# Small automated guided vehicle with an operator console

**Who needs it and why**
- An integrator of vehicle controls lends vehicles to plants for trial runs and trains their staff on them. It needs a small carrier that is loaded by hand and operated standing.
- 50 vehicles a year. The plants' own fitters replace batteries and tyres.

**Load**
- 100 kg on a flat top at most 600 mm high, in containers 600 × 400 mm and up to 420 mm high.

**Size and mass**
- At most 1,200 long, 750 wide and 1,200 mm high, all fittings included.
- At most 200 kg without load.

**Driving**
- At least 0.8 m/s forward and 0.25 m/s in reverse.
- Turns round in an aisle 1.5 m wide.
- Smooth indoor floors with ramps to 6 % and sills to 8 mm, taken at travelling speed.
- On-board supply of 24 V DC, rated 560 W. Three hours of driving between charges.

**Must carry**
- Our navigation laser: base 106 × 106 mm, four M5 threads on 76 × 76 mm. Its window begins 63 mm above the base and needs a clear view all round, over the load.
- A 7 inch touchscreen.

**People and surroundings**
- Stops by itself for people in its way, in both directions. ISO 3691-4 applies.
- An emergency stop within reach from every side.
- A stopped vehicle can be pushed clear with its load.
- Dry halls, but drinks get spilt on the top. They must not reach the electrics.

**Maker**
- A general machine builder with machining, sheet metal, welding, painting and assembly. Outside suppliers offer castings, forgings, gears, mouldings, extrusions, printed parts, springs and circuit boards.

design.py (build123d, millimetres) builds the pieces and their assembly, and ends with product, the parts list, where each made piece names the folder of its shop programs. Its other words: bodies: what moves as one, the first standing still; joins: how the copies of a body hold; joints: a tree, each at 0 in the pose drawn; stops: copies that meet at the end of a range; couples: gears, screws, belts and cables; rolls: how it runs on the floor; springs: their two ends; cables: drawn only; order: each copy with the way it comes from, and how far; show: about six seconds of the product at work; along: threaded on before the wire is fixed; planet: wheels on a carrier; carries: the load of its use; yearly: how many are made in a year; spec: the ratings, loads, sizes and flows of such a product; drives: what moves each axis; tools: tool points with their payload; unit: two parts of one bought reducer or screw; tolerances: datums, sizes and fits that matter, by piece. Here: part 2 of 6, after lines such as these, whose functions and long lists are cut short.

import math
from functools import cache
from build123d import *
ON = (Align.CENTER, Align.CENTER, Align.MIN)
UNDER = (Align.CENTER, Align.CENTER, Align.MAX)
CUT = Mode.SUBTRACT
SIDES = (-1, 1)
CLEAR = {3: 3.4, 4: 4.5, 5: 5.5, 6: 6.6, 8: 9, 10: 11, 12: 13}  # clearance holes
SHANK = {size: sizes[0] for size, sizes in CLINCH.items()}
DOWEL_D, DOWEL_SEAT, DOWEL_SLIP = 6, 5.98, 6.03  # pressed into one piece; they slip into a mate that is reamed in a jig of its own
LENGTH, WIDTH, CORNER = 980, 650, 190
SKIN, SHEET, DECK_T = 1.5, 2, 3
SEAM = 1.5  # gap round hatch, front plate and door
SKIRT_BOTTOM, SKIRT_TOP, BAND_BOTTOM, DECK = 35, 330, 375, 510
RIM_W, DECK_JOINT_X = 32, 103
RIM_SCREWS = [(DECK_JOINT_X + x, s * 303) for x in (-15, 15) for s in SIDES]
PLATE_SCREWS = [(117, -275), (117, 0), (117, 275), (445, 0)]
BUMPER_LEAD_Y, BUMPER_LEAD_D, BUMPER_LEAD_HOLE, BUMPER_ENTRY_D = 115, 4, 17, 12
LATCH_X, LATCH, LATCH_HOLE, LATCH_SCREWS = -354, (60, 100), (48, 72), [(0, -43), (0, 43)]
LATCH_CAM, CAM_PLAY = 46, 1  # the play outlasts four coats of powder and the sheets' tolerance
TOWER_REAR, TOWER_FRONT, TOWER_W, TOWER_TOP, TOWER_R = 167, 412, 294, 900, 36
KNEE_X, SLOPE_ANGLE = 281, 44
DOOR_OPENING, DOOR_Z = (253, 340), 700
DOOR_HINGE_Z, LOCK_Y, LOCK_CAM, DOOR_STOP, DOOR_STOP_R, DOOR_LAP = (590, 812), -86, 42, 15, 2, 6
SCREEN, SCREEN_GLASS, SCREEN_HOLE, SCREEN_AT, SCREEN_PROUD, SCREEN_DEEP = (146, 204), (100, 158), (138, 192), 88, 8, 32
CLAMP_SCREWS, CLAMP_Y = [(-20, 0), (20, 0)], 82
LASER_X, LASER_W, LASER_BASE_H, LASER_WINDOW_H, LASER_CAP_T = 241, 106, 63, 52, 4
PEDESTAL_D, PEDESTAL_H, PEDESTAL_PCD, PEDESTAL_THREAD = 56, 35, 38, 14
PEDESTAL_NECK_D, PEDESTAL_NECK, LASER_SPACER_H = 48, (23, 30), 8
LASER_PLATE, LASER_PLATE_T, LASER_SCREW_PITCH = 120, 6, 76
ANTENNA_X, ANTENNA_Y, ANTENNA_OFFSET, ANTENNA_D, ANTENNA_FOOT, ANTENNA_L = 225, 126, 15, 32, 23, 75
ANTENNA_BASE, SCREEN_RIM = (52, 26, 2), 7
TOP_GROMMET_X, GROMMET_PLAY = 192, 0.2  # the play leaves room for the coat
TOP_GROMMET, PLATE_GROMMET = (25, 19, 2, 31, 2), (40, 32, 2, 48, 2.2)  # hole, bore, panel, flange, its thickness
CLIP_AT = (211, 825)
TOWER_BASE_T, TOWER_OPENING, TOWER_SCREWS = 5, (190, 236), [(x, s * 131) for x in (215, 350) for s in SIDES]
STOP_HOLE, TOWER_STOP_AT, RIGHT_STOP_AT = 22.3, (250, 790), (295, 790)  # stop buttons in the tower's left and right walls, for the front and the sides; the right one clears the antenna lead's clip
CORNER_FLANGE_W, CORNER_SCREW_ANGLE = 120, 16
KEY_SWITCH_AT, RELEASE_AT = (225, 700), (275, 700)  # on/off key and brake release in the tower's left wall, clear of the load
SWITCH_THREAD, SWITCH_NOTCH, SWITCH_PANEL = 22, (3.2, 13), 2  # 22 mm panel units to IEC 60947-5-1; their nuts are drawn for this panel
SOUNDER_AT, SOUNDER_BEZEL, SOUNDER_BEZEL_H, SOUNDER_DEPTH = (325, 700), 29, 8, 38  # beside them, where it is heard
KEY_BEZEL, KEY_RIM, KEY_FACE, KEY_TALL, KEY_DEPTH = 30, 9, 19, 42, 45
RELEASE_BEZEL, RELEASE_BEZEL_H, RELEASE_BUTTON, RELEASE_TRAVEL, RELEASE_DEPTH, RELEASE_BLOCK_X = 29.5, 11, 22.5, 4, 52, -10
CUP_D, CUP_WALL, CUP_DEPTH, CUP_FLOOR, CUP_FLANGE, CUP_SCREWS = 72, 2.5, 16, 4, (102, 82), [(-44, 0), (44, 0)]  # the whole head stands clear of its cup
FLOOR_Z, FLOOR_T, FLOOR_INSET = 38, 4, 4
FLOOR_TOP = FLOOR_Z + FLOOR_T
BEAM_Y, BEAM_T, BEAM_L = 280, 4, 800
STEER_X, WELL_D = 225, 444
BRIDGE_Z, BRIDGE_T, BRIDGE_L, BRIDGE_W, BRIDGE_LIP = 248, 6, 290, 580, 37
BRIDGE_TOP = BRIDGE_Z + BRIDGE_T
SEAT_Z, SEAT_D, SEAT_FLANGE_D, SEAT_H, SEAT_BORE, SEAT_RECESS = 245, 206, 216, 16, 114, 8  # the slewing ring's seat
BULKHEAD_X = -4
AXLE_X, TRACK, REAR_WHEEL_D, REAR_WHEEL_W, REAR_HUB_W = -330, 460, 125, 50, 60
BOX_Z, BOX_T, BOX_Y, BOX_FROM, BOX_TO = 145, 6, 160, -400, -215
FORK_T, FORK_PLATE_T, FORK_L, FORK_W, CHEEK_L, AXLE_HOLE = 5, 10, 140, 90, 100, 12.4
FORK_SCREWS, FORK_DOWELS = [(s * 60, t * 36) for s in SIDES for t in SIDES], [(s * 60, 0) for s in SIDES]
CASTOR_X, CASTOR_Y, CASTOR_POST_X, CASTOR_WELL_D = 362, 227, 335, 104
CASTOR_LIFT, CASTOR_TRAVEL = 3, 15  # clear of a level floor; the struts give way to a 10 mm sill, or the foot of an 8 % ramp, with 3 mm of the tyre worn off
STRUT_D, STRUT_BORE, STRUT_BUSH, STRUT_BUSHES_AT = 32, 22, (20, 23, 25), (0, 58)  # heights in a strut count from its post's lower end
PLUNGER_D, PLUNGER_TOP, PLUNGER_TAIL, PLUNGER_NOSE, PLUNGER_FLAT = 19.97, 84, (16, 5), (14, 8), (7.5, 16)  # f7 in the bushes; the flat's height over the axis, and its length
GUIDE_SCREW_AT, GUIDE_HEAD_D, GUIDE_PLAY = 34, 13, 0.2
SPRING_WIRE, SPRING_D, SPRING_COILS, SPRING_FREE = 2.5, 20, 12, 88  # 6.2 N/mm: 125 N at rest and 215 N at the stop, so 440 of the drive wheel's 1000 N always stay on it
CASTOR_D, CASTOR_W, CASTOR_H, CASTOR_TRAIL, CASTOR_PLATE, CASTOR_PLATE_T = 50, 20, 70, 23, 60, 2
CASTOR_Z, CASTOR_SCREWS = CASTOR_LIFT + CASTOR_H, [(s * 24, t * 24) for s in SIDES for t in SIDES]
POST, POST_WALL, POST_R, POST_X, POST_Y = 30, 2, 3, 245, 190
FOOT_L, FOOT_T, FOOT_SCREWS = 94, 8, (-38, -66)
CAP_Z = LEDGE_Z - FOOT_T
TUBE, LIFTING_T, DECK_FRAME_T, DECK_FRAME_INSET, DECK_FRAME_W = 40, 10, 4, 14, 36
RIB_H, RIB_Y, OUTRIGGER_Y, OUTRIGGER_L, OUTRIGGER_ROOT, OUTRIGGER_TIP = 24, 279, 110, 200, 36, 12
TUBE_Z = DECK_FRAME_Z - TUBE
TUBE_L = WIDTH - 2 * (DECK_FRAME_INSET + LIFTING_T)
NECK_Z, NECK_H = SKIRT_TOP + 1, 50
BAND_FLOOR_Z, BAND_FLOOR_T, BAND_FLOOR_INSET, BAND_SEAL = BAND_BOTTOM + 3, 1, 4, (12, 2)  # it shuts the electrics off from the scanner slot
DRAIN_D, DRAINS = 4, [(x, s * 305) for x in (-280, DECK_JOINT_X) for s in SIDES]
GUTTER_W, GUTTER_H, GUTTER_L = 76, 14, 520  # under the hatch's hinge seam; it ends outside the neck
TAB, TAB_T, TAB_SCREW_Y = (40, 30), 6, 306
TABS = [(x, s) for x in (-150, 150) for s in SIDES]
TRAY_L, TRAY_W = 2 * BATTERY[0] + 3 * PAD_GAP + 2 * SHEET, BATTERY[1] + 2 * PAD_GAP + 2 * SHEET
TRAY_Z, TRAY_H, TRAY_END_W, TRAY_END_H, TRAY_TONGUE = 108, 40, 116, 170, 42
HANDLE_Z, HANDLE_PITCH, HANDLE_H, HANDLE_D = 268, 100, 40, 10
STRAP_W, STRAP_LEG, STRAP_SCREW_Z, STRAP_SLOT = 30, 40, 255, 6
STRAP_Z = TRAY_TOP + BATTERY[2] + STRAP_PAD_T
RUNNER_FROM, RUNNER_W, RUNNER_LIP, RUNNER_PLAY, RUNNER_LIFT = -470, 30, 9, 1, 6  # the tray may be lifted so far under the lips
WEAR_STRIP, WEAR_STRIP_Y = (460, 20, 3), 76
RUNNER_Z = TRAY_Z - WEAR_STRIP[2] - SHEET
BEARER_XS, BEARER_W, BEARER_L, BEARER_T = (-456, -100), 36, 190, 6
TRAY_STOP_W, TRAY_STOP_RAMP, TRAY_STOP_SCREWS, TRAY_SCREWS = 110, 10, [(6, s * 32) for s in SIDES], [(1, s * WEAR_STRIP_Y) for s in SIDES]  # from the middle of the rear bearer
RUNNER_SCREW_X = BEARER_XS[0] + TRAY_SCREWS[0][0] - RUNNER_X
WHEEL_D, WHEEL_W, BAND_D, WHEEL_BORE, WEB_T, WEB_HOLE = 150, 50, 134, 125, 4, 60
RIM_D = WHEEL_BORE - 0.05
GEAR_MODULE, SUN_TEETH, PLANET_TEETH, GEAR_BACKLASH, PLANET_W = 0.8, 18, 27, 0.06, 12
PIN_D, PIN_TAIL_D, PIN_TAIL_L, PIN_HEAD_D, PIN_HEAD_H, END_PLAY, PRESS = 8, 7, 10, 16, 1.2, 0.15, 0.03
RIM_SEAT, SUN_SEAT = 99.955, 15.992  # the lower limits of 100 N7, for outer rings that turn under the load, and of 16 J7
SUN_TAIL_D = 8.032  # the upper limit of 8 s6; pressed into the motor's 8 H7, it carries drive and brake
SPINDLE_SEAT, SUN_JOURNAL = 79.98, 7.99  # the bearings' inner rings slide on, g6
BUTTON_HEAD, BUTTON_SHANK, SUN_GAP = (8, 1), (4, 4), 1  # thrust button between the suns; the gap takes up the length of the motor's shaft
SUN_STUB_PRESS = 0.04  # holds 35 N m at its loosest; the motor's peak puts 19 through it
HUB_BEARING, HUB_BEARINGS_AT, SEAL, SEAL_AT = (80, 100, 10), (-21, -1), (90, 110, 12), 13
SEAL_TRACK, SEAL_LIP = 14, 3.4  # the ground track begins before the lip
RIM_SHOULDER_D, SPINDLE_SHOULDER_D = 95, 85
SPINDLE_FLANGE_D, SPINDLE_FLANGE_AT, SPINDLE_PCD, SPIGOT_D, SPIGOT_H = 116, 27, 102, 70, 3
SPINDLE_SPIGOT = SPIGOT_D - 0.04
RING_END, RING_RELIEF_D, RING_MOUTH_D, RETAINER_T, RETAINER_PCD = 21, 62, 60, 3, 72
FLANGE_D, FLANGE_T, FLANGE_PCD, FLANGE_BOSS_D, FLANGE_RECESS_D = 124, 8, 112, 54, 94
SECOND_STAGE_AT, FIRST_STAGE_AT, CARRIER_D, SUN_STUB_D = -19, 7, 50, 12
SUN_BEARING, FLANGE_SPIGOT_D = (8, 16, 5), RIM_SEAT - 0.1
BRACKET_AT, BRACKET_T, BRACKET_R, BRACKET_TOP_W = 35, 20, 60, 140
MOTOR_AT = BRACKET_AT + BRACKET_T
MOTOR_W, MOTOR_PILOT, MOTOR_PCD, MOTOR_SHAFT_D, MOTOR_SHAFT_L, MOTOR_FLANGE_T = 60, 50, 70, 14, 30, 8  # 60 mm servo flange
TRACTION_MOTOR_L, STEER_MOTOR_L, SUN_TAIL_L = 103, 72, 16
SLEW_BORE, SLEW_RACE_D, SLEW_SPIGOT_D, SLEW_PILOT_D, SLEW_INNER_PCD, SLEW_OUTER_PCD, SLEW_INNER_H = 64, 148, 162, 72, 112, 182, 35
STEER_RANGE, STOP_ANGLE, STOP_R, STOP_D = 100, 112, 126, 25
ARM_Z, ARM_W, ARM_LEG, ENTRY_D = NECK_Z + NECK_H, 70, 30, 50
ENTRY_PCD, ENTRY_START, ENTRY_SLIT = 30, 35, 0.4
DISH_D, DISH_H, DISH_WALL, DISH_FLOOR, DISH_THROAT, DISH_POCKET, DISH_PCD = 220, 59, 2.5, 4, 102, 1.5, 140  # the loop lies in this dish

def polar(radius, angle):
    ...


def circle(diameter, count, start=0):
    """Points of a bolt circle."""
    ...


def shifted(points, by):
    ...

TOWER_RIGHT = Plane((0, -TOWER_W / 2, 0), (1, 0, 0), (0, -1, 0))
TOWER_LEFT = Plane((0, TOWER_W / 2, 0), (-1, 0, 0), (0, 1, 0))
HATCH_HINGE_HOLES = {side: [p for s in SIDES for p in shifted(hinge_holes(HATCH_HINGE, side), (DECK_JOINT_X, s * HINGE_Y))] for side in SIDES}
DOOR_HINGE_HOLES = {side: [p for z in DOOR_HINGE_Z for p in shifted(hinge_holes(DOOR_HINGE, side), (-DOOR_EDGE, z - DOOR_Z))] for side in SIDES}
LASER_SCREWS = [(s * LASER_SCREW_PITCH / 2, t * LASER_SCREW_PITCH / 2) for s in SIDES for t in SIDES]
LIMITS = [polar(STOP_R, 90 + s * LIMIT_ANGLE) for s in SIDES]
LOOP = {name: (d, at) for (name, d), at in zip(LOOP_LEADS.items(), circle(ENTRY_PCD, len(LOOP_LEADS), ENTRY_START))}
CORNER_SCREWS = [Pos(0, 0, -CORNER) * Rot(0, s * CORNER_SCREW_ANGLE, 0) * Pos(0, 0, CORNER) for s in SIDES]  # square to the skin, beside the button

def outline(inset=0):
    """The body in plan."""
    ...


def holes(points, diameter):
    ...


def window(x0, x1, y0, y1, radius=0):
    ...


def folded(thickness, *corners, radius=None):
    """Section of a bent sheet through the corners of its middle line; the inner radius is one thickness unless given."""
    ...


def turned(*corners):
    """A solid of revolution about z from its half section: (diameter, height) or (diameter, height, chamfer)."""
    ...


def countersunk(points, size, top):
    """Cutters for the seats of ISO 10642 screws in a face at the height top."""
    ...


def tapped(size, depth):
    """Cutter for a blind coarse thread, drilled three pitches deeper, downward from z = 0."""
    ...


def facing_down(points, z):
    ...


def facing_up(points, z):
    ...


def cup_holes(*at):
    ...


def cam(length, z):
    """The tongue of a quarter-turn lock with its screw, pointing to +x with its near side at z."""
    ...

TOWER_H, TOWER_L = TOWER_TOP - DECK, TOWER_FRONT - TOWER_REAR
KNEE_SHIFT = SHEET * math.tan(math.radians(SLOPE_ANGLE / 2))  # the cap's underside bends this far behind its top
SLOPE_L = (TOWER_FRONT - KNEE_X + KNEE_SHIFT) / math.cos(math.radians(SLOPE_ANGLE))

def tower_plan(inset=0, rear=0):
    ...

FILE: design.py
def make_tower_shell():
    knee, beyond = (KNEE_X - KNEE_SHIFT, TOWER_H - SHEET), polar(SLOPE_L + 10, -SLOPE_ANGLE)
    with BuildPart() as form:
        with BuildSketch(Plane.XZ):
            Polygon((0, 0), (knee[0] + beyond[0], 0), (knee[0] + beyond[0], knee[1] + beyond[1]), knee, (0, knee[1]), align=None)
            fillet(vertices().sort_by_distance((*knee, 0))[0], SHEET)
        extrude(amount=TOWER_W, both=True)
        extrude(tower_plan(), amount=TOWER_H, mode=Mode.INTERSECT)
    walls = form.faces().filter_by(lambda f: abs(f.normal_at().Z) < 0.01 and f.normal_at().X > -0.5)
    with BuildPart() as shell:
        thicken(walls, amount=-SKIN)
        with BuildSketch(TOWER_RIGHT):
            add(holes([(CLIP_AT[0], CLIP_AT[1] - DECK)], CLEAR[4]))
            add(cup_holes(RIGHT_STOP_AT[0], RIGHT_STOP_AT[1] - DECK))
        with BuildSketch(TOWER_LEFT):
            add(cup_holes(-TOWER_STOP_AT[0], TOWER_STOP_AT[1] - DECK))
            add(holes([(-SOUNDER_AT[0], SOUNDER_AT[1] - DECK)], STOP_HOLE))
            with Locations(*[(-x, z - DECK) for x, z in (KEY_SWITCH_AT, RELEASE_AT)]):
                Circle(STOP_HOLE / 2)
                Rectangle(*SWITCH_NOTCH, align=(Align.CENTER, Align.MIN))
        extrude(amount=-SKIN, mode=CUT)
    return shell.part


def make_tower_cap():
    """Its origin is the knee between top and slope."""
    knee, run = (-KNEE_SHIFT / 2, -SHEET / 2), polar(SLOPE_L + KNEE_SHIFT / 2, -SLOPE_ANGLE)
    end, stretched = SLOPE_L + KNEE_SHIFT, TOWER_R / math.cos(math.radians(SLOPE_ANGLE))
    with BuildPart() as cap:
        with BuildSketch(Plane.XZ):
            add(folded(SHEET, (TOWER_REAR - KNEE_X, knee[1]), knee, (knee[0] + run[0], knee[1] + run[1])))
        extrude(amount=TOWER_W / 2, both=True)
        with BuildSketch(Plane.XY.rotated((0, SLOPE_ANGLE, 0))):
            for s in SIDES:
                add(window(end - stretched, end + 5, s * (TOWER_W / 2 - TOWER_R), s * TOWER_W))
                with Locations((end - stretched, s * (TOWER_W / 2 - TOWER_R))):
                    Ellipse(stretched, TOWER_R, mode=CUT)
            with Locations((SCREEN_AT, 0)):
                Rectangle(*SCREEN_HOLE)
        with BuildSketch():
            with Locations((-KNEE_X, 0)):
                add(holes(shifted(PEDESTAL_FOOT_SCREWS, (LASER_X, 0)), CLEAR[5]))
                add(holes([(ANTENNA_X, s * ANTENNA_Y) for s in SIDES], CLEAR[8]))
                add(holes([(TOP_GROMMET_X, 0)], TOP_GROMMET[0] + GROMMET_PLAY))
        extrude(amount=-SHEET, mode=CUT)
    return cap.part


def make_tower_back():
    """Its origin is the middle of the door's outer face."""
    with BuildPart() as back:
        with BuildSketch():
            add(window(SKIN - TOWER_W / 2, TOWER_W / 2 - SKIN, DECK - DOOR_Z, TOWER_TOP - SHEET - DOOR_Z))
            RectangleRounded(*DOOR_OPENING, 3, mode=CUT)
            add(holes(DOOR_HINGE_HOLES[-1], SHANK[4]), mode=CUT)
        extrude(amount=-SHEET)
    return back.part


def make_door():
    with BuildPart() as door:
        with BuildSketch():
            with Locations((-LOCK_Y, 0)):
                Circle(9.6)
                Rectangle(20, 16.2, mode=Mode.INTERSECT)
            lock_hole = faces()[0]
            RectangleRounded(DOOR_OPENING[0] - 2 * SEAM, DOOR_OPENING[1] - 2 * SEAM, 2)
            add(lock_hole, mode=CUT)
            add(holes(DOOR_HINGE_HOLES[1], SHANK[4]), mode=CUT)
        extrude(amount=-SHEET)
    return door.part


def square_tube(size, wall, radius, length):
    with BuildPart() as tube:
        with BuildSketch():
            RectangleRounded(size, size, radius)
            RectangleRounded(size - 2 * wall, size - 2 * wall, radius - wall, mode=CUT)
        extrude(amount=length)
    return tube.part


DOOR_STOP_L = DOOR_OPENING[1] - 60


def make_door_stop():  # the door shuts against it and the lock's cam bears behind it
    return square_tube(DOOR_STOP, SKIN, DOOR_STOP_R, DOOR_STOP_L)


def make_tower_base():
    with BuildPart() as base:
        with BuildSketch():
            add(tower_plan(SKIN, SHEET))
            with Locations((TOWER_REAR + TOWER_L / 2, 0)):
                RectangleRounded(*TOWER_OPENING, 10, mode=CUT)
            add(holes(TOWER_SCREWS, 5), mode=CUT)
        extrude(amount=TOWER_BASE_T)
    return base.part


LOCK_GRIP = SHEET + DOOR_STOP + CAM_PLAY


def make_lock_barrel():
    with BuildPart() as barrel:
        Cylinder(9.5, LOCK_GRIP - 0.2, align=UNDER)
        Box(20, 16, 2 * LOCK_GRIP, mode=Mode.INTERSECT)
        add(turned((0, 0), (23, 0), (23, 2.5, 1), (0, 2.5)))
        Cylinder(6.55, 3 * LOCK_GRIP, mode=CUT)
    return barrel.part


def make_lock_plug():
    with BuildPart() as plug:
        add(turned((0, 4.5), (17, 4.5, 0.6), (17, 2.7), (13, 2.7), (13, -LOCK_GRIP), (0, -LOCK_GRIP)))
        with BuildSketch(Plane.YZ):  # wing
            add(window(-9, 9, 3.5, 16, 3))
        extrude(amount=2, both=True)
    return plug.part


def make_lock_cam():
    return cam(LOCK_CAM, -LOCK_GRIP)


def make_screen_case():  # the gasket under its bezel, which the clamps squeeze, is drawn as part of it
    with BuildPart() as case:
        with BuildSketch():
            RectangleRounded(*SCREEN, 6)
        extrude(amount=SCREEN_PROUD)
        chamfer(case.edges().group_by(Axis.Z)[-1], 2.5)
        with BuildSketch(Plane.XY.offset(SCREEN_PROUD)):
            RectangleRounded(SCREEN[0] - 2 * SCREEN_RIM, SCREEN[1] - 2 * SCREEN_RIM, 3)
        extrude(amount=-0.8, mode=CUT)  # the bezel lies inside a raised rim
        with Locations((0, 0, SCREEN_PROUD)):
            Box(SCREEN_GLASS[0] + 2, SCREEN_GLASS[1] + 2, 2.5, align=UNDER, mode=CUT)
        Box(SCREEN_HOLE[0] - 1, SCREEN_HOLE[1] - 1, SCREEN_DEEP, align=UNDER)
        with Locations(*[(x, s * CLAMP_Y, -SCREEN_DEEP) for s in SIDES for x, _ in CLAMP_SCREWS]):
            Cylinder(2, 8, align=ON, mode=CUT)
        with Locations((0, 0, -SCREEN_DEEP)):
            Box(16, 32, 6, align=UNDER)  # socket
    return case.part


def make_screen_glass():
    with BuildPart() as glass:
        Box(*SCREEN_GLASS, 1.5, align=ON)
    return glass.part


def make_screen_clamp():  # screwed to the screen's back, its edge bears under the cap
    leg = SCREEN_HOLE[1] / 2 - CLAMP_Y + 4
    with BuildPart() as clamp:
        with BuildSketch(Plane.YZ):
            add(folded(SHEET, (-10, -SHEET / 2), (leg, -SHEET / 2), (leg, SCREEN_DEEP - SHEET)))
        extrude(amount=30, both=True)
        extrude(holes(CLAMP_SCREWS, CLEAR[4]), amount=-SHEET, mode=CUT)
    return clamp.part


PEDESTAL_TOP_SCREWS, PEDESTAL_FOOT_SCREWS = circle(PEDESTAL_PCD, 3), circle(PEDESTAL_PCD, 3, 60)
PEDESTAL_SECTION = [
    (0, 0), (PEDESTAL_D, 0, 0.5), (PEDESTAL_D, PEDESTAL_NECK[0]), *((PEDESTAL_NECK_D, z) for z in PEDESTAL_NECK), (PEDESTAL_D, PEDESTAL_NECK[1]), (PEDESTAL_D, PEDESTAL_H, 0.5), (0, PEDESTAL_H)]


def make_laser_pedestal():  # the laser is levelled by shims under its three spacers, which are left out
    with BuildPart() as pedestal:
        add(turned(*PEDESTAL_SECTION))
        with Locations(*facing_up(PEDESTAL_TOP_SCREWS, PEDESTAL_H), *facing_down(PEDESTAL_FOOT_SCREWS, 0)):
            add(tapped(5, PEDESTAL_THREAD), mode=CUT)
    return pedestal.part


def make_laser_plate():
    with BuildPart() as plate:
        with BuildSketch():
            RectangleRounded(LASER_PLATE, LASER_PLATE, 4)
            add(holes(LASER_SCREWS, CLEAR[5]), mode=CUT)
        extrude(amount=LASER_PLATE_T)
        add(countersunk(PEDESTAL_TOP_SCREWS, 5, LASER_PLATE_T), mode=CUT)
    return plate.part


LASER_PLUGS, LASER_PLUG_L, LASER_BODY_H = [(-16, 22), (16, 22)], 26, 44


def make_laser_base():
    with BuildPart() as base:
        with BuildSketch():
            RectangleRounded(LASER_W, LASER_W, 24)
        extrude(amount=LASER_BODY_H)
        chamfer(base.edges().group_by(Axis.Z)[-1], 2)
        with Locations(*[Pos(-LASER_W / 2, *at) * Rot(0, -90, 0) for at in LASER_PLUGS]):  # M12 plugs for supply and Ethernet: socket, coupling nut, grip and boot
            add(turned((0, 0), (12, 0), (12, 2), (15, 2, 0.6), (15, 10, 0.6), (12, 10), (12, 11), (14, 11), (13, 20), (8, LASER_PLUG_L), (0, LASER_PLUG_L)))
        with Locations(*LASER_SCREWS):
            Cylinder(2.5, 10, align=ON, mode=CUT)
    return base.part


def make_laser_shoulder():
    with BuildPart() as shoulder:
        with BuildSketch():
            RectangleRounded(LASER_W - 12, LASER_W - 12, 22)
        extrude(amount=LASER_BASE_H - LASER_BODY_H)
        chamfer(shoulder.edges().group_by(Axis.Z)[-1], 6)
        Cylinder(6.05, LASER_BASE_H, align=ON, mode=CUT)
    return shoulder.part


def make_laser_window():
    return turned((64, 0), (69, 0), (65, LASER_WINDOW_H), (60, LASER_WINDOW_H))


def make_laser_cap():
    with BuildPart() as cap:
        with BuildSketch():
            RectangleRounded(68, 68, 6)
        extrude(amount=LASER_CAP_T)
        chamfer(cap.edges().group_by(Axis.Z)[-1], 1)
    return cap.part


def make_laser_head():
    with BuildPart() as head:
        add(turned((0, LASER_BODY_H - LASER_BASE_H + 0.2), (12, LASER_BODY_H - LASER_BASE_H + 0.2), (12, 0.2), (54, 0.2), (54, LASER_WINDOW_H - 0.5), (0, LASER_WINDOW_H - 0.5)))
        with Locations((27, 0, LASER_WINDOW_H / 2)):
            Cylinder(11, 16, rotation=(0, 90, 0), mode=CUT)  # lens
    return head.part


def make_antenna():
    with BuildPart() as antenna:
        add(turned((0, -10), (8, -10), (8, 0), (20, 0), (20, 8, 1), (14, 8), (14, ANTENNA_FOOT - 6), (0, ANTENNA_FOOT - 6)))
        with BuildSketch():
            SlotOverall(*ANTENNA_BASE[:2])
        extrude(amount=ANTENNA_BASE[2])
        with Locations((0, ANTENNA_OFFSET / 2, ANTENNA_FOOT - 6.5)):
            Cylinder(7.5, ANTENNA_OFFSET + 18, rotation=(90, 0, 0))  # knuckle
        with Locations((0, ANTENNA_OFFSET, ANTENNA_FOOT)):
            add(turned((0, 0), (ANTENNA_D, 0, 1), (ANTENNA_D - 2, ANTENNA_L, 2), (0, ANTENNA_L)))
    return antenna.part


def make_cable_clip():
    with BuildPart() as clip:
        with BuildSketch(Plane.XZ):
            add(window(-6, 16, 0, 1.5))
            with Locations((16, 8)):
                Circle(8)
                Circle(6.5, mode=CUT)
        extrude(amount=5, both=True)
        Cylinder(CLEAR[4] / 2, 4, mode=CUT)
    return clip.part


def make_stop_cup():  # the stop button's yellow ground
    with BuildPart() as cup:
        with BuildSketch():
            RectangleRounded(*CUP_FLANGE, 16)
            add(holes(CUP_SCREWS, CLEAR[4]), mode=CUT)
        extrude(amount=CUP_WALL)
        chamfer(cup.faces().sort_by(Axis.Z)[-1].outer_wire().edges(), 1)
        Cylinder(CUP_D / 2, CUP_DEPTH + CUP_FLOOR, align=UNDER)
        add(turned((0, CUP_WALL), (CUP_D, CUP_WALL), (CUP_D - 2 * CUP_WALL, 0), (CUP_D - 2 * CUP_WALL, -CUP_DEPTH, 3), (0, -CUP_DEPTH)), mode=CUT)
        Hole(STOP_HOLE / 2)
    return cup.part


def make_corner_cup():  # the same, with a flange that lies on the band's corner
    with BuildPart() as cup:
        with BuildSketch(Plane.XZ):
            with Locations((0, -CORNER)):
                Circle(CORNER + CUP_WALL)
                Circle(CORNER, mode=CUT)
        extrude(amount=CUP_D, both=True)
        with BuildSketch():
            RectangleRounded(CORNER_FLANGE_W, CUP_FLANGE[1], 16)
        extrude(amount=CUP_DEPTH, both=True, mode=Mode.INTERSECT)
        Cylinder(CUP_D / 2, CUP_DEPTH + CUP_FLOOR, align=UNDER)
        add(turned((0, 2 * CUP_WALL), (CUP_D - 2 * CUP_WALL, 2 * CUP_WALL), (CUP_D - 2 * CUP_WALL, -CUP_DEPTH, 3), (0, -CUP_DEPTH)), mode=CUT)
        Hole(STOP_HOLE / 2)
        with Locations(*CORNER_SCREWS):
            Cylinder(CLEAR[4] / 2, 4 * CUP_WALL, mode=CUT)
    return cup.part


def make_stop_body():
    with BuildPart() as body:
        Cylinder(29.5 / 2, 11, align=ON)
        fillet(body.edges().group_by(Axis.Z)[-1], 1.2)
        Cylinder(11, 13, align=UNDER)
        with Locations((0, 0, 11)):
            Cylinder(9.17, 12, mode=CUT)  # the head's stem slides here
    return body.part


def make_stop_ring():
    with BuildPart() as ring:
        with Locations((0, 0, -5)):
            Cylinder(14.5, 6)
            with PolarLocations(14.5, 12):
                Cylinder(1.45, 6, mode=CUT)
            Cylinder(11, 6, mode=CUT)
    return ring.part


def make_stop_head():
    with BuildPart() as head:
        add(turned((0, 10.2), (18, 10.2), (18, 20), (40, 20, 1), (40, 39), (0, 39)))
        fillet(head.edges().group_by(Axis.Z)[-1].filter_by(GeomType.CIRCLE), 9)
    return head.part


def make_stop_contacts():
    with BuildPart() as contacts:
        with Locations((0, 0, -13)):
            Box(29.5, 29.5, 6, align=UNDER)
        with Locations((-5, 0, -19), (5, 0, -19)):
            Box(9.7, 38, 28, align=UNDER)
    return contacts.part


def make_key_switch_head():
    with BuildPart() as head:
        Cylinder(KEY_BEZEL / 2, KEY_RIM, align=ON)
        chamfer(head.edges().group_by(Axis.Z)[-1], 1.5)
        Cylinder(SWITCH_THREAD / 2, 16, align=UNDER)
        with Locations((0, 11.5)):
            Box(3, 2.4, 0.8 * SKIN, align=UNDER)  # lug in the hole's notch
        with Locations((0, 0, 2)):
            Cylinder(KEY_FACE / 2 + 0.15, KEY_RIM, align=ON, mode=CUT)  # pocket for the turning part
        with Locations((0, 0, -2)):
            Cylinder(8, 14, align=UNDER, mode=CUT)
    return head.part


def make_key_switch_nut():
    with BuildPart() as nut:
        with Locations((0, 0, -SWITCH_PANEL - 2.5)):
            Cylinder(14.3, 5)
            Cylinder(SWITCH_THREAD / 2, 5, mode=CUT)
            with PolarLocations(14.6, 12):
                Cylinder(1.2, 5, mode=CUT)  # grips for the ring spanner
    return nut.part


def make_key():
    """With the lock's turning part, switched on."""
    with BuildPart() as key:
        with Locations((0, 0, 2)):
            Cylinder(KEY_FACE / 2, KEY_RIM - 0.5, align=ON)
        chamfer(key.edges().group_by(Axis.Z)[-1], 0.6)
        with BuildSketch(Plane.YZ):
            add(window(-4, 4, KEY_RIM, KEY_TALL - 12))
            add(window(-12, 12, KEY_TALL - 20, KEY_TALL, 7))
            add(holes([(0, KEY_TALL - 5)], 5), mode=CUT)  # for a key ring
        extrude(amount=1, both=True)
    return key.part.rotate(Axis.Z, 45)


def make_key_switch_contacts():
    with BuildPart() as block:
        with Locations((0, 0, -12)):
            Box(30, 34, 8, align=UNDER)  # carrier, clamped on the barrel
            Cylinder(SWITCH_THREAD / 2 + 0.05, 4, align=UNDER, mode=CUT)
        with Locations((0, 0, -20)):
            Box(9.8, 40, KEY_DEPTH - 20, align=UNDER)
        with Locations(*[(0, s * 15, -KEY_DEPTH) for s in SIDES]):
            Cylinder(3.3, 8, mode=CUT)
            with Locations((0, 0, 3)):
                Cylinder(2.9, 2)  # terminal screws
            with Locations((0, 0, 2)):
                Box(5, 0.8, 1.2, mode=CUT)
        with Locations(*[(0, s * 20, 8 - KEY_DEPTH) for s in SIDES]):
            Box(5, 8, 4, mode=CUT)  # wire entries
    return block.part


def make_sounder():
    with BuildPart() as sounder:
        add(turned((0, SOUNDER_BEZEL_H), (SOUNDER_BEZEL, SOUNDER_BEZEL_H, 1.5), (SOUNDER_BEZEL, 0), (SWITCH_THREAD, 0), (SWITCH_THREAD, -16), (20, -16), (20, -SOUNDER_DEPTH), (0, -SOUNDER_DEPTH)))
        with Locations(*facing_up([(0, 0), *circle(12, 6)], SOUNDER_BEZEL_H)):
            Hole(1.5, 3)
    return sounder.part


def make_release_barrel():
    with BuildPart() as barrel:
        Cylinder(RELEASE_BEZEL / 2, RELEASE_BEZEL_H, align=ON)
        chamfer(barrel.edges().sort_by(Axis.Z)[-1], 2.2)
        Cylinder(SWITCH_THREAD / 2, 18, align=UNDER)
        with Locations((0, 0, 1)):
            Cylinder(RELEASE_BUTTON / 2 + 0.15, RELEASE_BEZEL_H, align=ON, mode=CUT)
        with Locations((0, SWITCH_THREAD / 2)):
            Box(3, 2.4, 0.8 * SKIN, align=UNDER)  # lug in the hole's notch
    return barrel.part


def make_release_button():
    with BuildPart() as button:
        with Locations((0, 0, 1.2 + RELEASE_TRAVEL)):
            Cylinder(RELEASE_BUTTON / 2, RELEASE_BEZEL_H - 1.2 - RELEASE_TRAVEL, align=ON)
        fillet(button.edges().sort_by(Axis.Z)[-1], 0.8)
    return button.part


def make_release_nut():
    with BuildPart() as nut:
        with BuildSketch(Plane.XY.offset(-SWITCH_PANEL)):
            Circle(14)
            with PolarLocations(14, 12):
                Circle(1, mode=CUT)  # grips for the ring spanner
            Circle(SWITCH_THREAD / 2 + 0.05, mode=CUT)
        extrude(amount=-5)
    return nut.part


def make_release_contacts():
    with BuildPart() as block:
        with BuildSketch(Plane.XY.offset(-14)):
            RectangleRounded(30, 40, 2)  # collar that clips on the barrel
        extrude(amount=-10)
        with Locations((0, 0, -14)):
            Cylinder(SWITCH_THREAD / 2 + 0.05, 8, mode=CUT)
        with Locations((RELEASE_BLOCK_X, 0, -24)):
            Box(9.6, 38, RELEASE_DEPTH - 24, align=UNDER)
        with Locations(*[(RELEASE_BLOCK_X, s * 14, -RELEASE_DEPTH) for s in SIDES]):
            Cylinder(3.3, 8, mode=CUT)
            with Locations((0, 0, 3)):
                Cylinder(2.8, 2.4)  # terminal screws
                Box(6, 0.8, 1.2, align=UNDER, mode=CUT)
    return block.part


# ================================================================ welded frame
def make_floor_plate():
    with BuildPart() as floor:
        with BuildSketch():
            add(outline(FLOOR_INSET))
            add(holes([(STEER_X, 0)], WELL_D), mode=CUT)  # the drive unit swings here
            for s in SIDES:
                add(window(AXLE_X - FORK_L / 2 - 4, AXLE_X + FORK_L / 2 + 4, s * (BOX_Y + 12), s * (BEAM_Y - 3), 10), mode=CUT)
                SlotCenterPoint(((STEER_X + CASTOR_X) / 2, s * CASTOR_Y / 2), (CASTOR_X, s * CASTOR_Y), CASTOR_WELL_D, mode=CUT)
            add(holes([(x, s * TAB_SCREW_Y) for x, s in TABS], CLEAR[6]), mode=CUT)
        extrude(amount=FLOOR_T)
    return floor.part


def make_side_beam():
    high, low = BRIDGE_Z - FLOOR_TOP, BOX_Z + BOX_T + 10 - FLOOR_TOP
    with BuildPart() as beam:
        with BuildSketch():
            Polygon((-BEAM_L / 2, 0), (BEAM_L / 2, 0), (BEAM_L / 2, high), (-40, high), (BOX_TO, low), (-BEAM_L / 2, low), align=None)
            fillet(vertices().filter_by(lambda v: v.Y > 0), 10)
            for x in (30, 210):
                add(window(x, x + 150, 40, high - 40, 25), mode=CUT)
            add(window(-180, -40, 35, low - 15, 20), mode=CUT)
        extrude(amount=BEAM_T)
    return beam.part


def make_bulkhead():
    high = BRIDGE_Z - FLOOR_TOP
    with BuildPart() as bulkhead:
        with BuildSketch():
            add(window(-BEAM_Y, BEAM_Y, 0, high))
            for s in SIDES:
                add(window(s * 100, s * (BEAM_Y - 35), 35, high - 35, 25), mode=CUT)
            add(window(-HANDLE_PITCH / 2, HANDLE_PITCH / 2, STRAP_Z - STRAP_LEG - 12 - FLOOR_TOP, 2 * high, 8), mode=CUT)  # room for the battery strap's screw
        extrude(amount=BEAM_T)
    return bulkhead.part


def make_bridge():
    edge = (BRIDGE_L - BRIDGE_T) / 2
    with BuildPart() as bridge:
        with BuildSketch(Plane.XZ):
            add(folded(BRIDGE_T, (-edge, BRIDGE_LIP), (-edge, BRIDGE_T / 2), (edge, BRIDGE_T / 2), (edge, BRIDGE_LIP), radius=8))
        extrude(amount=BRIDGE_W / 2, both=True)
        with BuildSketch():
            Circle(SEAT_D / 2 + 0.2)
            add(holes([(0, STOP_R)], CLEAR[8]))
            add(holes(LIMITS, 12.5))
        extrude(amount=BRIDGE_T, mode=CUT)
    return bridge.part


SEAT_SECTION = [
    (SLEW_SPIGOT_D, 0), (SEAT_FLANGE_D, 0), (SEAT_FLANGE_D, BRIDGE_Z - SEAT_Z), (SEAT_D, BRIDGE_Z - SEAT_Z), (SEAT_D, SEAT_H, 1), (SEAT_BORE, SEAT_H, 3),
    (SEAT_BORE, SEAT_RECESS), (SLEW_SPIGOT_D, SEAT_RECESS)]
SEAT_CLAMPS = circle(SEAT_BORE + 16, 4)  # it is screwed to the mill's fixture here
DISH_SCREWS = circle(DISH_PCD, 4, 45)


def make_ring_seat():
    """Welded into the bridge, then faced, bored and tapped, and left bare for the slewing ring."""
    with BuildPart() as seat:
        add(turned(*SEAT_SECTION))
        with BuildSketch():
            add(holes(SLEW_OUTER_SCREWS, 8))
            add(holes(SEAT_CLAMPS, CLEAR[6]))
            add(holes(DISH_SCREWS, 4))
        extrude(amount=SEAT_H, mode=CUT)
    return seat.part


def fork_holes(points, side):
    """In a wheel box."""
    return shifted(points, (side * (AXLE_X - (BOX_FROM + BOX_TO) / 2), TRACK / 2 - BOX_Y))

def wheel_box(side):
    """Its origin is on the floor plate, at the inner face of its leg."""
    top = BOX_Z + BOX_T / 2 - FLOOR_TOP
    with BuildPart() as box:
        with BuildSketch(Plane.YZ):
            add(folded(BOX_T, (BOX_T / 2, 0), (BOX_T / 2, top), (BEAM_Y - BOX_Y, top)))
        extrude(amount=(BOX_TO - BOX_FROM) / 2, both=True)
        with BuildSketch():
            add(holes(fork_holes(FORK_SCREWS, side), 6))
            add(holes(fork_holes(FORK_DOWELS, side), DOWEL_SLIP))
        extrude(amount=BOX_Z, mode=CUT)
    return box.part


def make_left_wheel_box():
    return wheel_box(1)


def make_right_wheel_box():
    return wheel_box(-1)


def make_battery_bearer():
    top, leg = RUNNER_Z - FLOOR_TOP - BEARER_T / 2, (BEARER_L - BEARER_T) / 2
    with BuildPart() as bearer:
        with BuildSketch(Plane.YZ):
            add(folded(BEARER_T, (-leg, 0), (-leg, top), (leg, top), (leg, 0)))
        extrude(amount=BEARER_W / 2, both=True)
        with BuildSketch():
            add(holes(TRAY_SCREWS, 6))
            add(holes(TRAY_STOP_SCREWS, 4))
        extrude(amount=TRAY_Z, mode=CUT)
    return bearer.part


def make_battery_runner():
    """Carries and guides the tray from the service opening to the bulkhead; its lip keeps the tray from tipping."""
    web, lip = (TRAY_W + SHEET) / 2 + RUNNER_PLAY, TRAY_Z + TRAY_H + RUNNER_LIFT + SHEET / 2 - RUNNER_Z
    with BuildPart() as runner:
        with BuildSketch(Plane.YZ):
            add(folded(SHEET, (web + SHEET / 2 - RUNNER_W, SHEET / 2), (web, SHEET / 2), (web, lip), (web + SHEET / 2 - RUNNER_LIP, lip)))
        extrude(amount=(BULKHEAD_X - RUNNER_FROM) / 2, both=True)
        extrude(holes([(s * RUNNER_SCREW_X, WEAR_STRIP_Y) for s in SIDES], CLEAR[8]), amount=SHEET, mode=CUT)  # at both ends, so that it fits either side
    return runner.part


STRUT_Z = CASTOR_Z + FOOT_T + CASTOR_TRAVEL
CASTOR_POST_L, BUSH_SEAT_L, PLUNGER_L = BRIDGE_Z - STRUT_Z, STRUT_BUSHES_AT[1] + STRUT_BUSH[2], CASTOR_TRAVEL + PLUNGER_TOP
SPRING_L, PLUNGER_SCREW_Z = CASTOR_POST_L - PLUNGER_TOP, CASTOR_TRAVEL + GUIDE_SCREW_AT
GUIDE_SLOT = [GUIDE_SCREW_AT + GUIDE_PLAY / 2 + rise for rise in (0, CASTOR_TRAVEL + 1)]  # centres of its ends; the foot meets the post before the screw meets the upper one
STRUT_SECTION = [(STRUT_BUSH[1], 0, 0.8), (STRUT_D, 0), (STRUT_D, CASTOR_POST_L), (STRUT_BORE, CASTOR_POST_L), (STRUT_BORE, BUSH_SEAT_L), (STRUT_BUSH[1], BUSH_SEAT_L)]
PLUNGER_SECTION = [
    (0, -PLUNGER_TAIL[1]), (PLUNGER_TAIL[0], -PLUNGER_TAIL[1], 0.5), (PLUNGER_TAIL[0], 0), (PLUNGER_D, 0), (PLUNGER_D, PLUNGER_L, 0.5),
    (PLUNGER_NOSE[0], PLUNGER_L), (PLUNGER_NOSE[0], PLUNGER_L + PLUNGER_NOSE[1], 1), (0, PLUNGER_L + PLUNGER_NOSE[1])]


def guide_slot():
    with BuildSketch(Plane.YZ) as slot:
        with Locations((0, sum(GUIDE_SLOT) / 2)):
            SlotCenterToCenter(GUIDE_SLOT[1] - GUIDE_SLOT[0], GUIDE_HEAD_D + GUIDE_PLAY, rotation=90)
    return slot.sketch


def make_castor_post():
    """Guides the plunger in two bushes, and houses its spring. The head of the guide screw runs in its slot, and rests on the slot's lower end."""
    with BuildPart() as post:
        add(turned(*STRUT_SECTION))
        extrude(guide_slot(), amount=STRUT_D, mode=CUT)
    return post.part


def make_strut_bush():
    bore, diameter, length = STRUT_BUSH
    return turned((bore, 0, 0.3), (diameter, 0, 0.4), (diameter, length, 0.4), (bore, length, 0.3))


def make_castor_plunger():
    """Its tail is plug-welded into the foot from below; its nose centres the spring."""
    with BuildPart() as plunger:
        add(turned(*PLUNGER_SECTION))
        with Locations((PLUNGER_FLAT[0], 0, PLUNGER_SCREW_Z)):
            Box(PLUNGER_D, PLUNGER_D, PLUNGER_FLAT[1], align=(Align.MIN, Align.CENTER, Align.CENTER), mode=CUT)
            Cylinder(4, 2 * PLUNGER_D, rotation=(0, 90, 0), mode=CUT)  # M8 for the guide screw
    return plunger.part


def make_castor_spring():
    return bush(SPRING_D - 2 * SPRING_WIRE, SPRING_D, SPRING_L)


def make_castor_foot():
    """Its origin is on the castor's swivel axis."""
    post = [(CASTOR_POST_X - CASTOR_X, 0)]
    with BuildPart() as foot:
        with BuildSketch():
            RectangleRounded(CASTOR_PLATE + 6, CASTOR_PLATE + 6, 8)
            add(holes(post, STRUT_D + 4))
            fillet(vertices().filter_by(lambda v: 1 < abs(v.Y) < CASTOR_SCREWS[-1][1]), 4)
            add(holes(CASTOR_SCREWS, 6), mode=CUT)
            add(holes(post, PLUNGER_TAIL[0] + 0.3), mode=CUT)
        extrude(amount=FOOT_T)
    return foot.part


FRONT_POST_L, REAR_POST_L, DECK_POST_L = CAP_Z - BRIDGE_TOP, CAP_Z - BOX_Z - BOX_T, TUBE_Z - SKIRT_TOP - FOOT_T


def make_front_post():
    return square_tube(POST, POST_WALL, POST_R, FRONT_POST_L)


def make_rear_post():
    return square_tube(POST, POST_WALL, POST_R, REAR_POST_L)


def post_plate(hole):
    with BuildPart() as plate:
        with BuildSketch():
            add(window(POST / 2 - FOOT_L, POST / 2, -POST / 2, POST / 2, POST_R))
            add(holes([(x, 0) for x in FOOT_SCREWS], hole), mode=CUT)
            Circle(3, mode=CUT)  # vents the post
        extrude(amount=FOOT_T)
    return plate.part


def make_post_cap():
    return post_plate(8)


# ================================================================ deck frame
def make_post_foot():
    return post_plate(CLEAR[8])


def make_deck_post():
    return square_tube(POST, POST_WALL, POST_R, DECK_POST_L)


def make_cross_tube():
    return square_tube(TUBE, POST_WALL, POST_R, TUBE_L)


def make_lifting_plate():
    with BuildPart() as plate:
        with BuildSketch():
            RectangleRounded(TUBE, TUBE, POST_R)
            Circle(5, mode=CUT)  # M10 for a lifting pin, put in through the band
        extrude(amount=LIFTING_T)
    return plate.part


def make_neck():
    x, y = POST_X + (POST + SKIN) / 2, POST_Y + (POST + SKIN) / 2
    with BuildPart() as neck:
        with BuildSketch():
            add(folded(SKIN, (x, 0), (x, y), (-x, y), (-x, 0), radius=POST_R))
        extrude(amount=NECK_H)
    return neck.part


def make_band_floor():
    """Lies round the neck, which stands above it as a dam; what leaks through the deck's seams leaves by its drains."""
    with BuildPart() as floor:
        with BuildSketch():
            add(outline(BAND_FLOOR_INSET))
            RectangleRounded(*[2 * (reach + SKIN) + POST + 0.2 for reach in (POST_X, POST_Y)], POST_R + SKIN, mode=CUT)
            add(holes(DRAINS, DRAIN_D), mode=CUT)
        extrude(amount=BAND_FLOOR_T)
    return floor.part


def make_band_seal():
    """Stuck under the floor's edge; its lip is drawn into the band, which bends it."""
    with BuildPart() as seal:
        with BuildSketch():
            add(outline(SKIN - 0.3))
            add(outline(SKIN + BAND_SEAL[0]), mode=CUT)
        extrude(amount=-BAND_SEAL[1])
    return seal.part


def make_gutter():
    """Its origin is under the hinge rib."""
    wall = (GUTTER_W - SKIN) / 2
    with BuildPart() as gutter:
        with BuildSketch(Plane.XZ):
            add(folded(SKIN, (-wall, GUTTER_H - SKIN), (-wall, -SKIN / 2), (wall, -SKIN / 2), (wall, GUTTER_H - SKIN)))
        extrude(amount=GUTTER_L / 2, both=True)
    return gutter.part


def make_deck_frame():
    with BuildSketch() as openings:
        add(outline(DECK_FRAME_INSET + DECK_FRAME_W))
        for x0, x1 in ((-POST_X - TUBE / 2 - 4, -POST_X + TUBE / 2 + 4), (DECK_JOINT_X - 24, DECK_JOINT_X + 26), (POST_X - TUBE / 2 - 4, POST_X + TUBE / 2 + 4), (PLATE_SCREWS[-1][0] - 14, LENGTH)):
            add(window(x0, x1, -WIDTH, WIDTH), mode=CUT)
        add(window(-LENGTH, LATCH_X - LATCH_CAM + 10, -30, 30, 8), mode=CUT)  # the latch's cam turns under this tongue
    with BuildPart() as frame:
        with BuildSketch():
            add(outline(DECK_FRAME_INSET))
            add(openings.sketch, mode=CUT)
            add(holes(RIM_SCREWS + PLATE_SCREWS, 4), mode=CUT)
            with Locations(*[(DECK_JOINT_X, y) for _, y in HATCH_HINGE_HOLES[1]]):
                SlotOverall(40, 12, mode=CUT)  # room for the hinges' nuts
        extrude(amount=DECK_FRAME_T)
    return frame.part


def rib(length):
    with BuildPart() as bar:
        Box(length, RIB_H, DECK_FRAME_T, align=(Align.CENTER, Align.MAX, Align.MIN))
    return bar.part


def make_side_rib():
    return rib(2 * POST_X - TUBE)


def make_hinge_rib():
    return rib(2 * RIB_Y)


def make_outrigger():
    """Carries an end of the deck from a cross tube."""
    with BuildPart() as gusset:
        with BuildSketch():
            Polygon((0, 0), (0, -OUTRIGGER_ROOT), (OUTRIGGER_L, -OUTRIGGER_TIP), (OUTRIGGER_L, 0), align=None)
            fillet(vertices().group_by(Axis.X)[-1].sort_by(Axis.Y)[0], 6)
        extrude(amount=DECK_FRAME_T)
    return gusset.part


def make_cable_arm():
    """Holds the steering link's cables above their loop. Its origin is on the steering axis, in its top face."""
    reach = POST_X + POST / 2 - STEER_X - SHEET / 2
    with BuildPart() as arm:
        with BuildSketch(Plane.XZ):
            add(folded(SHEET, (-ARM_W / 2, -SHEET / 2), (reach, -SHEET / 2), (reach, -ARM_LEG)))
        extrude(amount=ARM_W / 2, both=True)
        Hole((ENTRY_D + GROMMET_PLAY) / 2)
    return arm.part


def cable_entry(hole, panel, cables):
    """A rubber bush that snaps into a panel from +z, and grips its cables."""
    with BuildPart() as entry:
        add(turned((0, 2), (hole + 4, 2, 0.6), (hole + 4, 0), (hole, 0), (hole, -panel), (hole + 1.4, -panel), (hole - 1, -panel - 4), (0, -panel - 4)))
        for diameter, at in cables:
            with Locations(at):
                Hole(diameter / 2)
    return entry.part


def make_cable_entry():
    """Each lead is laid in through its slit once its plug has passed the empty hole; the hole then holds the slits shut."""
    with BuildPart() as entry:
        add(cable_entry(ENTRY_D, SHEET, LOOP.values()))
        with PolarLocations(ENTRY_PCD / 2, len(LOOP), ENTRY_START):
            Box(ENTRY_D, ENTRY_SLIT, ENTRY_D, align=(Align.MIN, Align.CENTER, Align.CENTER), mode=CUT)
    return entry.part


def make_cable_dish():
    """Carries and fences the cables' loop, and covers the ring seat's edges. Its origin is in the seat's top face."""
    inside = DISH_D - 2 * DISH_WALL
    with BuildPart() as dish:
        add(turned((DISH_THROAT, 0, 0.5), (DISH_D, 0, 0.5), (DISH_D, DISH_H), (inside, DISH_H), (inside, DISH_FLOOR), (DISH_THROAT, DISH_FLOOR)))
        fillet(dish.edges().filter_by(GeomType.CIRCLE).filter_by_position(Axis.Z, DISH_FLOOR, DISH_FLOOR), DISH_FLOOR - 1)
        add(countersunk(DISH_SCREWS, 4, DISH_FLOOR), mode=CUT)
        with Locations(*SLEW_OUTER_SCREWS):
            Cylinder(CLEAR[8] / 2, DISH_POCKET, align=ON, mode=CUT)  # over the tips of the slewing ring's screws
    return dish.part


def make_bumper_entry():
    return cable_entry(BUMPER_ENTRY_D, SKIN, [(BUMPER_LEAD_D, (0, 0))])


# ================================================================ rear wheels and castors
FORK_DROP = BOX_Z - REAR_WHEEL_D / 2


def make_fork_plate():
    with BuildPart() as plate:
        with BuildSketch():
            RectangleRounded(FORK_L, FORK_W, 8)
            add(holes(FORK_SCREWS, CLEAR[6]), mode=CUT)
            add(holes(FORK_DOWELS, DOWEL_SEAT), mode=CUT)
        extrude(amount=FORK_PLATE_T)
    return plate.part


def make_fork_cheek():
    """Its origin is on the axle."""
    top, half = FORK_DROP - FORK_PLATE_T, CHEEK_L / 2
    with BuildPart() as cheek:
        with BuildSketch():
            Polygon((-22, -20), (22, -20), (half, top - 20), (half, top), (-half, top), (-half, top - 20), align=None)
            fillet(vertices().filter_by(lambda v: v.Y < top - 1), 15)
            Circle(AXLE_HOLE / 2, mode=CUT)
        extrude(amount=FORK_T)
    return cheek.part


SLEEVE_SECTION = [(12.2, 0), (19.97, 0, 0.5), (19.97, REAR_HUB_W - 0.2, 0.5), (12.2, REAR_HUB_W - 0.2)]


def make_axle_sleeve():
    return turned(*SLEEVE_SECTION)


def make_rear_wheel_centre():
    """Like tread and bearings, it has one end of the hub on z = 0."""
    with BuildPart() as centre:
        with Locations((0, 0, REAR_HUB_W / 2)):
            Cylinder(52.5, REAR_WHEEL_W)
            Cylinder(46.9, REAR_WHEEL_W, mode=CUT)
            Cylinder(47, 5.6)  # web
            with PolarLocations(37.7, 6):
                Box(20.4, 4.48, 35)
            Cylinder(28.5, REAR_HUB_W - 1)
            Cylinder(21.5, REAR_HUB_W, mode=CUT)
        with Locations((0, 0, 7.25), (0, 0, REAR_HUB_W - 7.25)):
            Cylinder(23.5, 14.5, mode=CUT)  # seats of two 6204 bearings
    return centre.part


def tread(outer, inner, width, middle=0):
    with BuildPart() as band:
        with Locations((0, 0, middle)):
            Cylinder(outer / 2, width)
            fillet(band.edges().filter_by(GeomType.CIRCLE), 3)
            Cylinder(inner / 2, width, mode=CUT)
    return band.part


def make_rear_wheel_tread():
    return tread(REAR_WHEEL_D, 105, REAR_WHEEL_W, REAR_HUB_W / 2)


def make_rear_wheel_bearings():  # both bearings and their spacer as one piece that stands still
    with BuildPart() as bearings:
        Cylinder(12.5, REAR_HUB_W, align=ON)  # inner rings and the spacer between them
        with Locations((0, 0, 7.5), (0, 0, REAR_HUB_W - 7.5)):
            Cylinder(23.5, 13.4)
            Cylinder(21, 14, mode=CUT)
            Cylinder(21.1, 12)  # shields
            Cylinder(12.5, 14)
        Cylinder(10, REAR_HUB_W, align=ON, mode=CUT)
    return bearings.part


CASTOR_AXLE = (-CASTOR_TRAIL, 0, CASTOR_D / 2 - CASTOR_H)


def make_castor_plate():
    """Like the fork, it hangs from z = 0."""
    with BuildPart() as plate:
        with BuildSketch():
            RectangleRounded(CASTOR_PLATE, CASTOR_PLATE, 5)
            add(holes(CASTOR_SCREWS, 6.2), mode=CUT)
        extrude(amount=-CASTOR_PLATE_T)
        add(turned((0, -CASTOR_PLATE_T), (29, -CASTOR_PLATE_T), (37, -5.8), (8, -5.8), (8, -12.1), (12, -12.1), (12, -14), (0, -14)))  # upper race and king pin
    return plate.part


def make_castor_fork():
    crown, leg = -11, CASTOR_W / 2 + 3.5
    with BuildPart() as fork:
        with BuildSketch(Plane.YZ):
            add(folded(SHEET, (-leg, -CASTOR_H), (-leg, crown), (leg, crown), (leg, -CASTOR_H)))
        extrude(amount=CASTOR_D, both=True)
        with BuildSketch(Plane.XZ):
            Polygon((20, 0), (-20, 0), (-CASTOR_TRAIL - 9, CASTOR_AXLE[2] - 8), (-CASTOR_TRAIL + 5, CASTOR_AXLE[2] - 8), (20, -18), align=None)
        extrude(amount=CASTOR_D, both=True, mode=Mode.INTERSECT)
        add(turned((0, -5.9), (37, -5.9), (40, -10), (0, -10)))  # lower race
        Cylinder(4.05, CASTOR_H, mode=CUT)
        with Locations(CASTOR_AXLE):
            Cylinder(3, 2 * leg + 8, rotation=(90, 0, 0))
    return fork.part


def make_castor_wheel():
    with BuildPart() as wheel:
        add(tread(CASTOR_D, 6.1, CASTOR_W))
        Cylinder(7, CASTOR_W + 4.6)
        Cylinder(3.05, 2 * CASTOR_W, mode=CUT)
    return wheel.part


# ================================================================ drive wheel; z runs along the axle toward the motor
RIM_FACE, BEARING_FACE, BEARING_SHOULDER = -WHEEL_W / 2, HUB_BEARINGS_AT[0], HUB_BEARINGS_AT[1] + HUB_BEARING[2]
SPINDLE_END = BEARING_FACE + 0.3  # short of the bearing's face, so that the retainer clamps both inner rings and their spacer
SPACER_AT, SPACER_L = BEARING_FACE + HUB_BEARING[2], HUB_BEARINGS_AT[1] - BEARING_FACE - HUB_BEARING[2]
FLANGE_BACK, FLANGE_RECESS, SPIGOT_SEAT = RIM_FACE - FLANGE_T, RIM_FACE - 2, SPIGOT_H + 0.5
RIM_SECTION = [
    (RIM_SEAT, RIM_FACE, 0.5), (RIM_D, RIM_FACE, 0.5), (RIM_D, -RIM_FACE), (SEAL[1], -RIM_FACE, 0.8), (SEAL[1], SEAL_AT), (RIM_SEAT, SEAL_AT, 0.5),
    (RIM_SEAT, HUB_BEARINGS_AT[1]), (RIM_SHOULDER_D, HUB_BEARINGS_AT[1]), (RIM_SHOULDER_D, SPACER_AT), (RIM_SEAT, SPACER_AT)]
SPINDLE_SECTION = [
    (0, SPINDLE_END), (SPINDLE_SEAT, SPINDLE_END, 0.5), (SPINDLE_SEAT, BEARING_SHOULDER), (SPINDLE_SHOULDER_D, BEARING_SHOULDER),
    (SPINDLE_SHOULDER_D, SEAL_TRACK - 4), (SEAL[0], SEAL_TRACK), (SEAL[0], SPINDLE_FLANGE_AT), (SPINDLE_FLANGE_D, SPINDLE_FLANGE_AT, 0.5), (SPINDLE_FLANGE_D, BRACKET_AT, 0.5),
    (SPINDLE_SPIGOT, BRACKET_AT), (SPINDLE_SPIGOT, BRACKET_AT + SPIGOT_H, 0.5), (RING_RELIEF_D, BRACKET_AT + SPIGOT_H), (RING_RELIEF_D, RING_END), (0, RING_END)]
SPACER_SECTION = [(HUB_BEARING[0] + 0.1, 0, 0.5), (SPINDLE_SHOULDER_D, 0), (SPINDLE_SHOULDER_D, SPACER_L), (HUB_BEARING[0] + 0.1, SPACER_L, 0.5)]
FLANGE_SECTION = [
    (0, FLANGE_BACK), (FLANGE_D, FLANGE_BACK, 1), (FLANGE_D, RIM_FACE), (FLANGE_SPIGOT_D, RIM_FACE), (FLANGE_SPIGOT_D, BEARING_FACE - 1, 0.5), (FLANGE_RECESS_D, BEARING_FACE - 1),
    (FLANGE_RECESS_D, FLANGE_RECESS), (FLANGE_BOSS_D, FLANGE_RECESS), (FLANGE_BOSS_D, SECOND_STAGE_AT), (SUN_SEAT, SECOND_STAGE_AT, 0.3),
    (SUN_SEAT, SECOND_STAGE_AT - SUN_BEARING[2]), (13.5, SECOND_STAGE_AT - SUN_BEARING[2]), (13.5, RIM_FACE - 0.5), (0, RIM_FACE - 0.5)]
CARRIER_SECTION = [(SUN_STUB_D, 0, 0.3), (CARRIER_D, 0, 0.5), (CARRIER_D, PIN_TAIL_L, 0.5), (SUN_STUB_D, PIN_TAIL_L)]
SUN_D, PLANET_D = GEAR_MODULE * (SUN_TEETH + 2), GEAR_MODULE * (PLANET_TEETH + 2)
SHAFT_END, CARRIER_AT = MOTOR_AT - MOTOR_SHAFT_L, FIRST_STAGE_AT - PIN_TAIL_L
FIRST_SUN_AT = FIRST_STAGE_AT + BUTTON_HEAD[1] + SUN_GAP
BUTTON_SECTION = [(0, -BUTTON_SHANK[1]), (BUTTON_SHANK[0] + 0.1, -BUTTON_SHANK[1], 0.5), (BUTTON_SHANK[0] + 0.1, 0), (BUTTON_HEAD[0], 0), BUTTON_HEAD, (0, BUTTON_HEAD[1])]
FIRST_SUN_SECTION = [
    (0, FIRST_SUN_AT), (SUN_D, FIRST_SUN_AT), (SUN_D, RING_END), (SUN_STUB_D, RING_END), (SUN_STUB_D, SHAFT_END),
    (SUN_TAIL_D, SHAFT_END), (SUN_TAIL_D, SHAFT_END + SUN_TAIL_L, 0.5), (0, SHAFT_END + SUN_TAIL_L)]
SECOND_SUN_SECTION = [
    (0, SECOND_STAGE_AT - SUN_BEARING[2]), (SUN_JOURNAL, SECOND_STAGE_AT - SUN_BEARING[2], 0.3), (SUN_JOURNAL, SECOND_STAGE_AT), (10, SECOND_STAGE_AT), (10, SECOND_STAGE_AT + 0.5),
    (SUN_D, SECOND_STAGE_AT + 0.5), (SUN_D, CARRIER_AT), (SUN_STUB_D + SUN_STUB_PRESS, CARRIER_AT), (SUN_STUB_D + SUN_STUB_PRESS, FIRST_STAGE_AT, 0.5), (0, FIRST_STAGE_AT)]
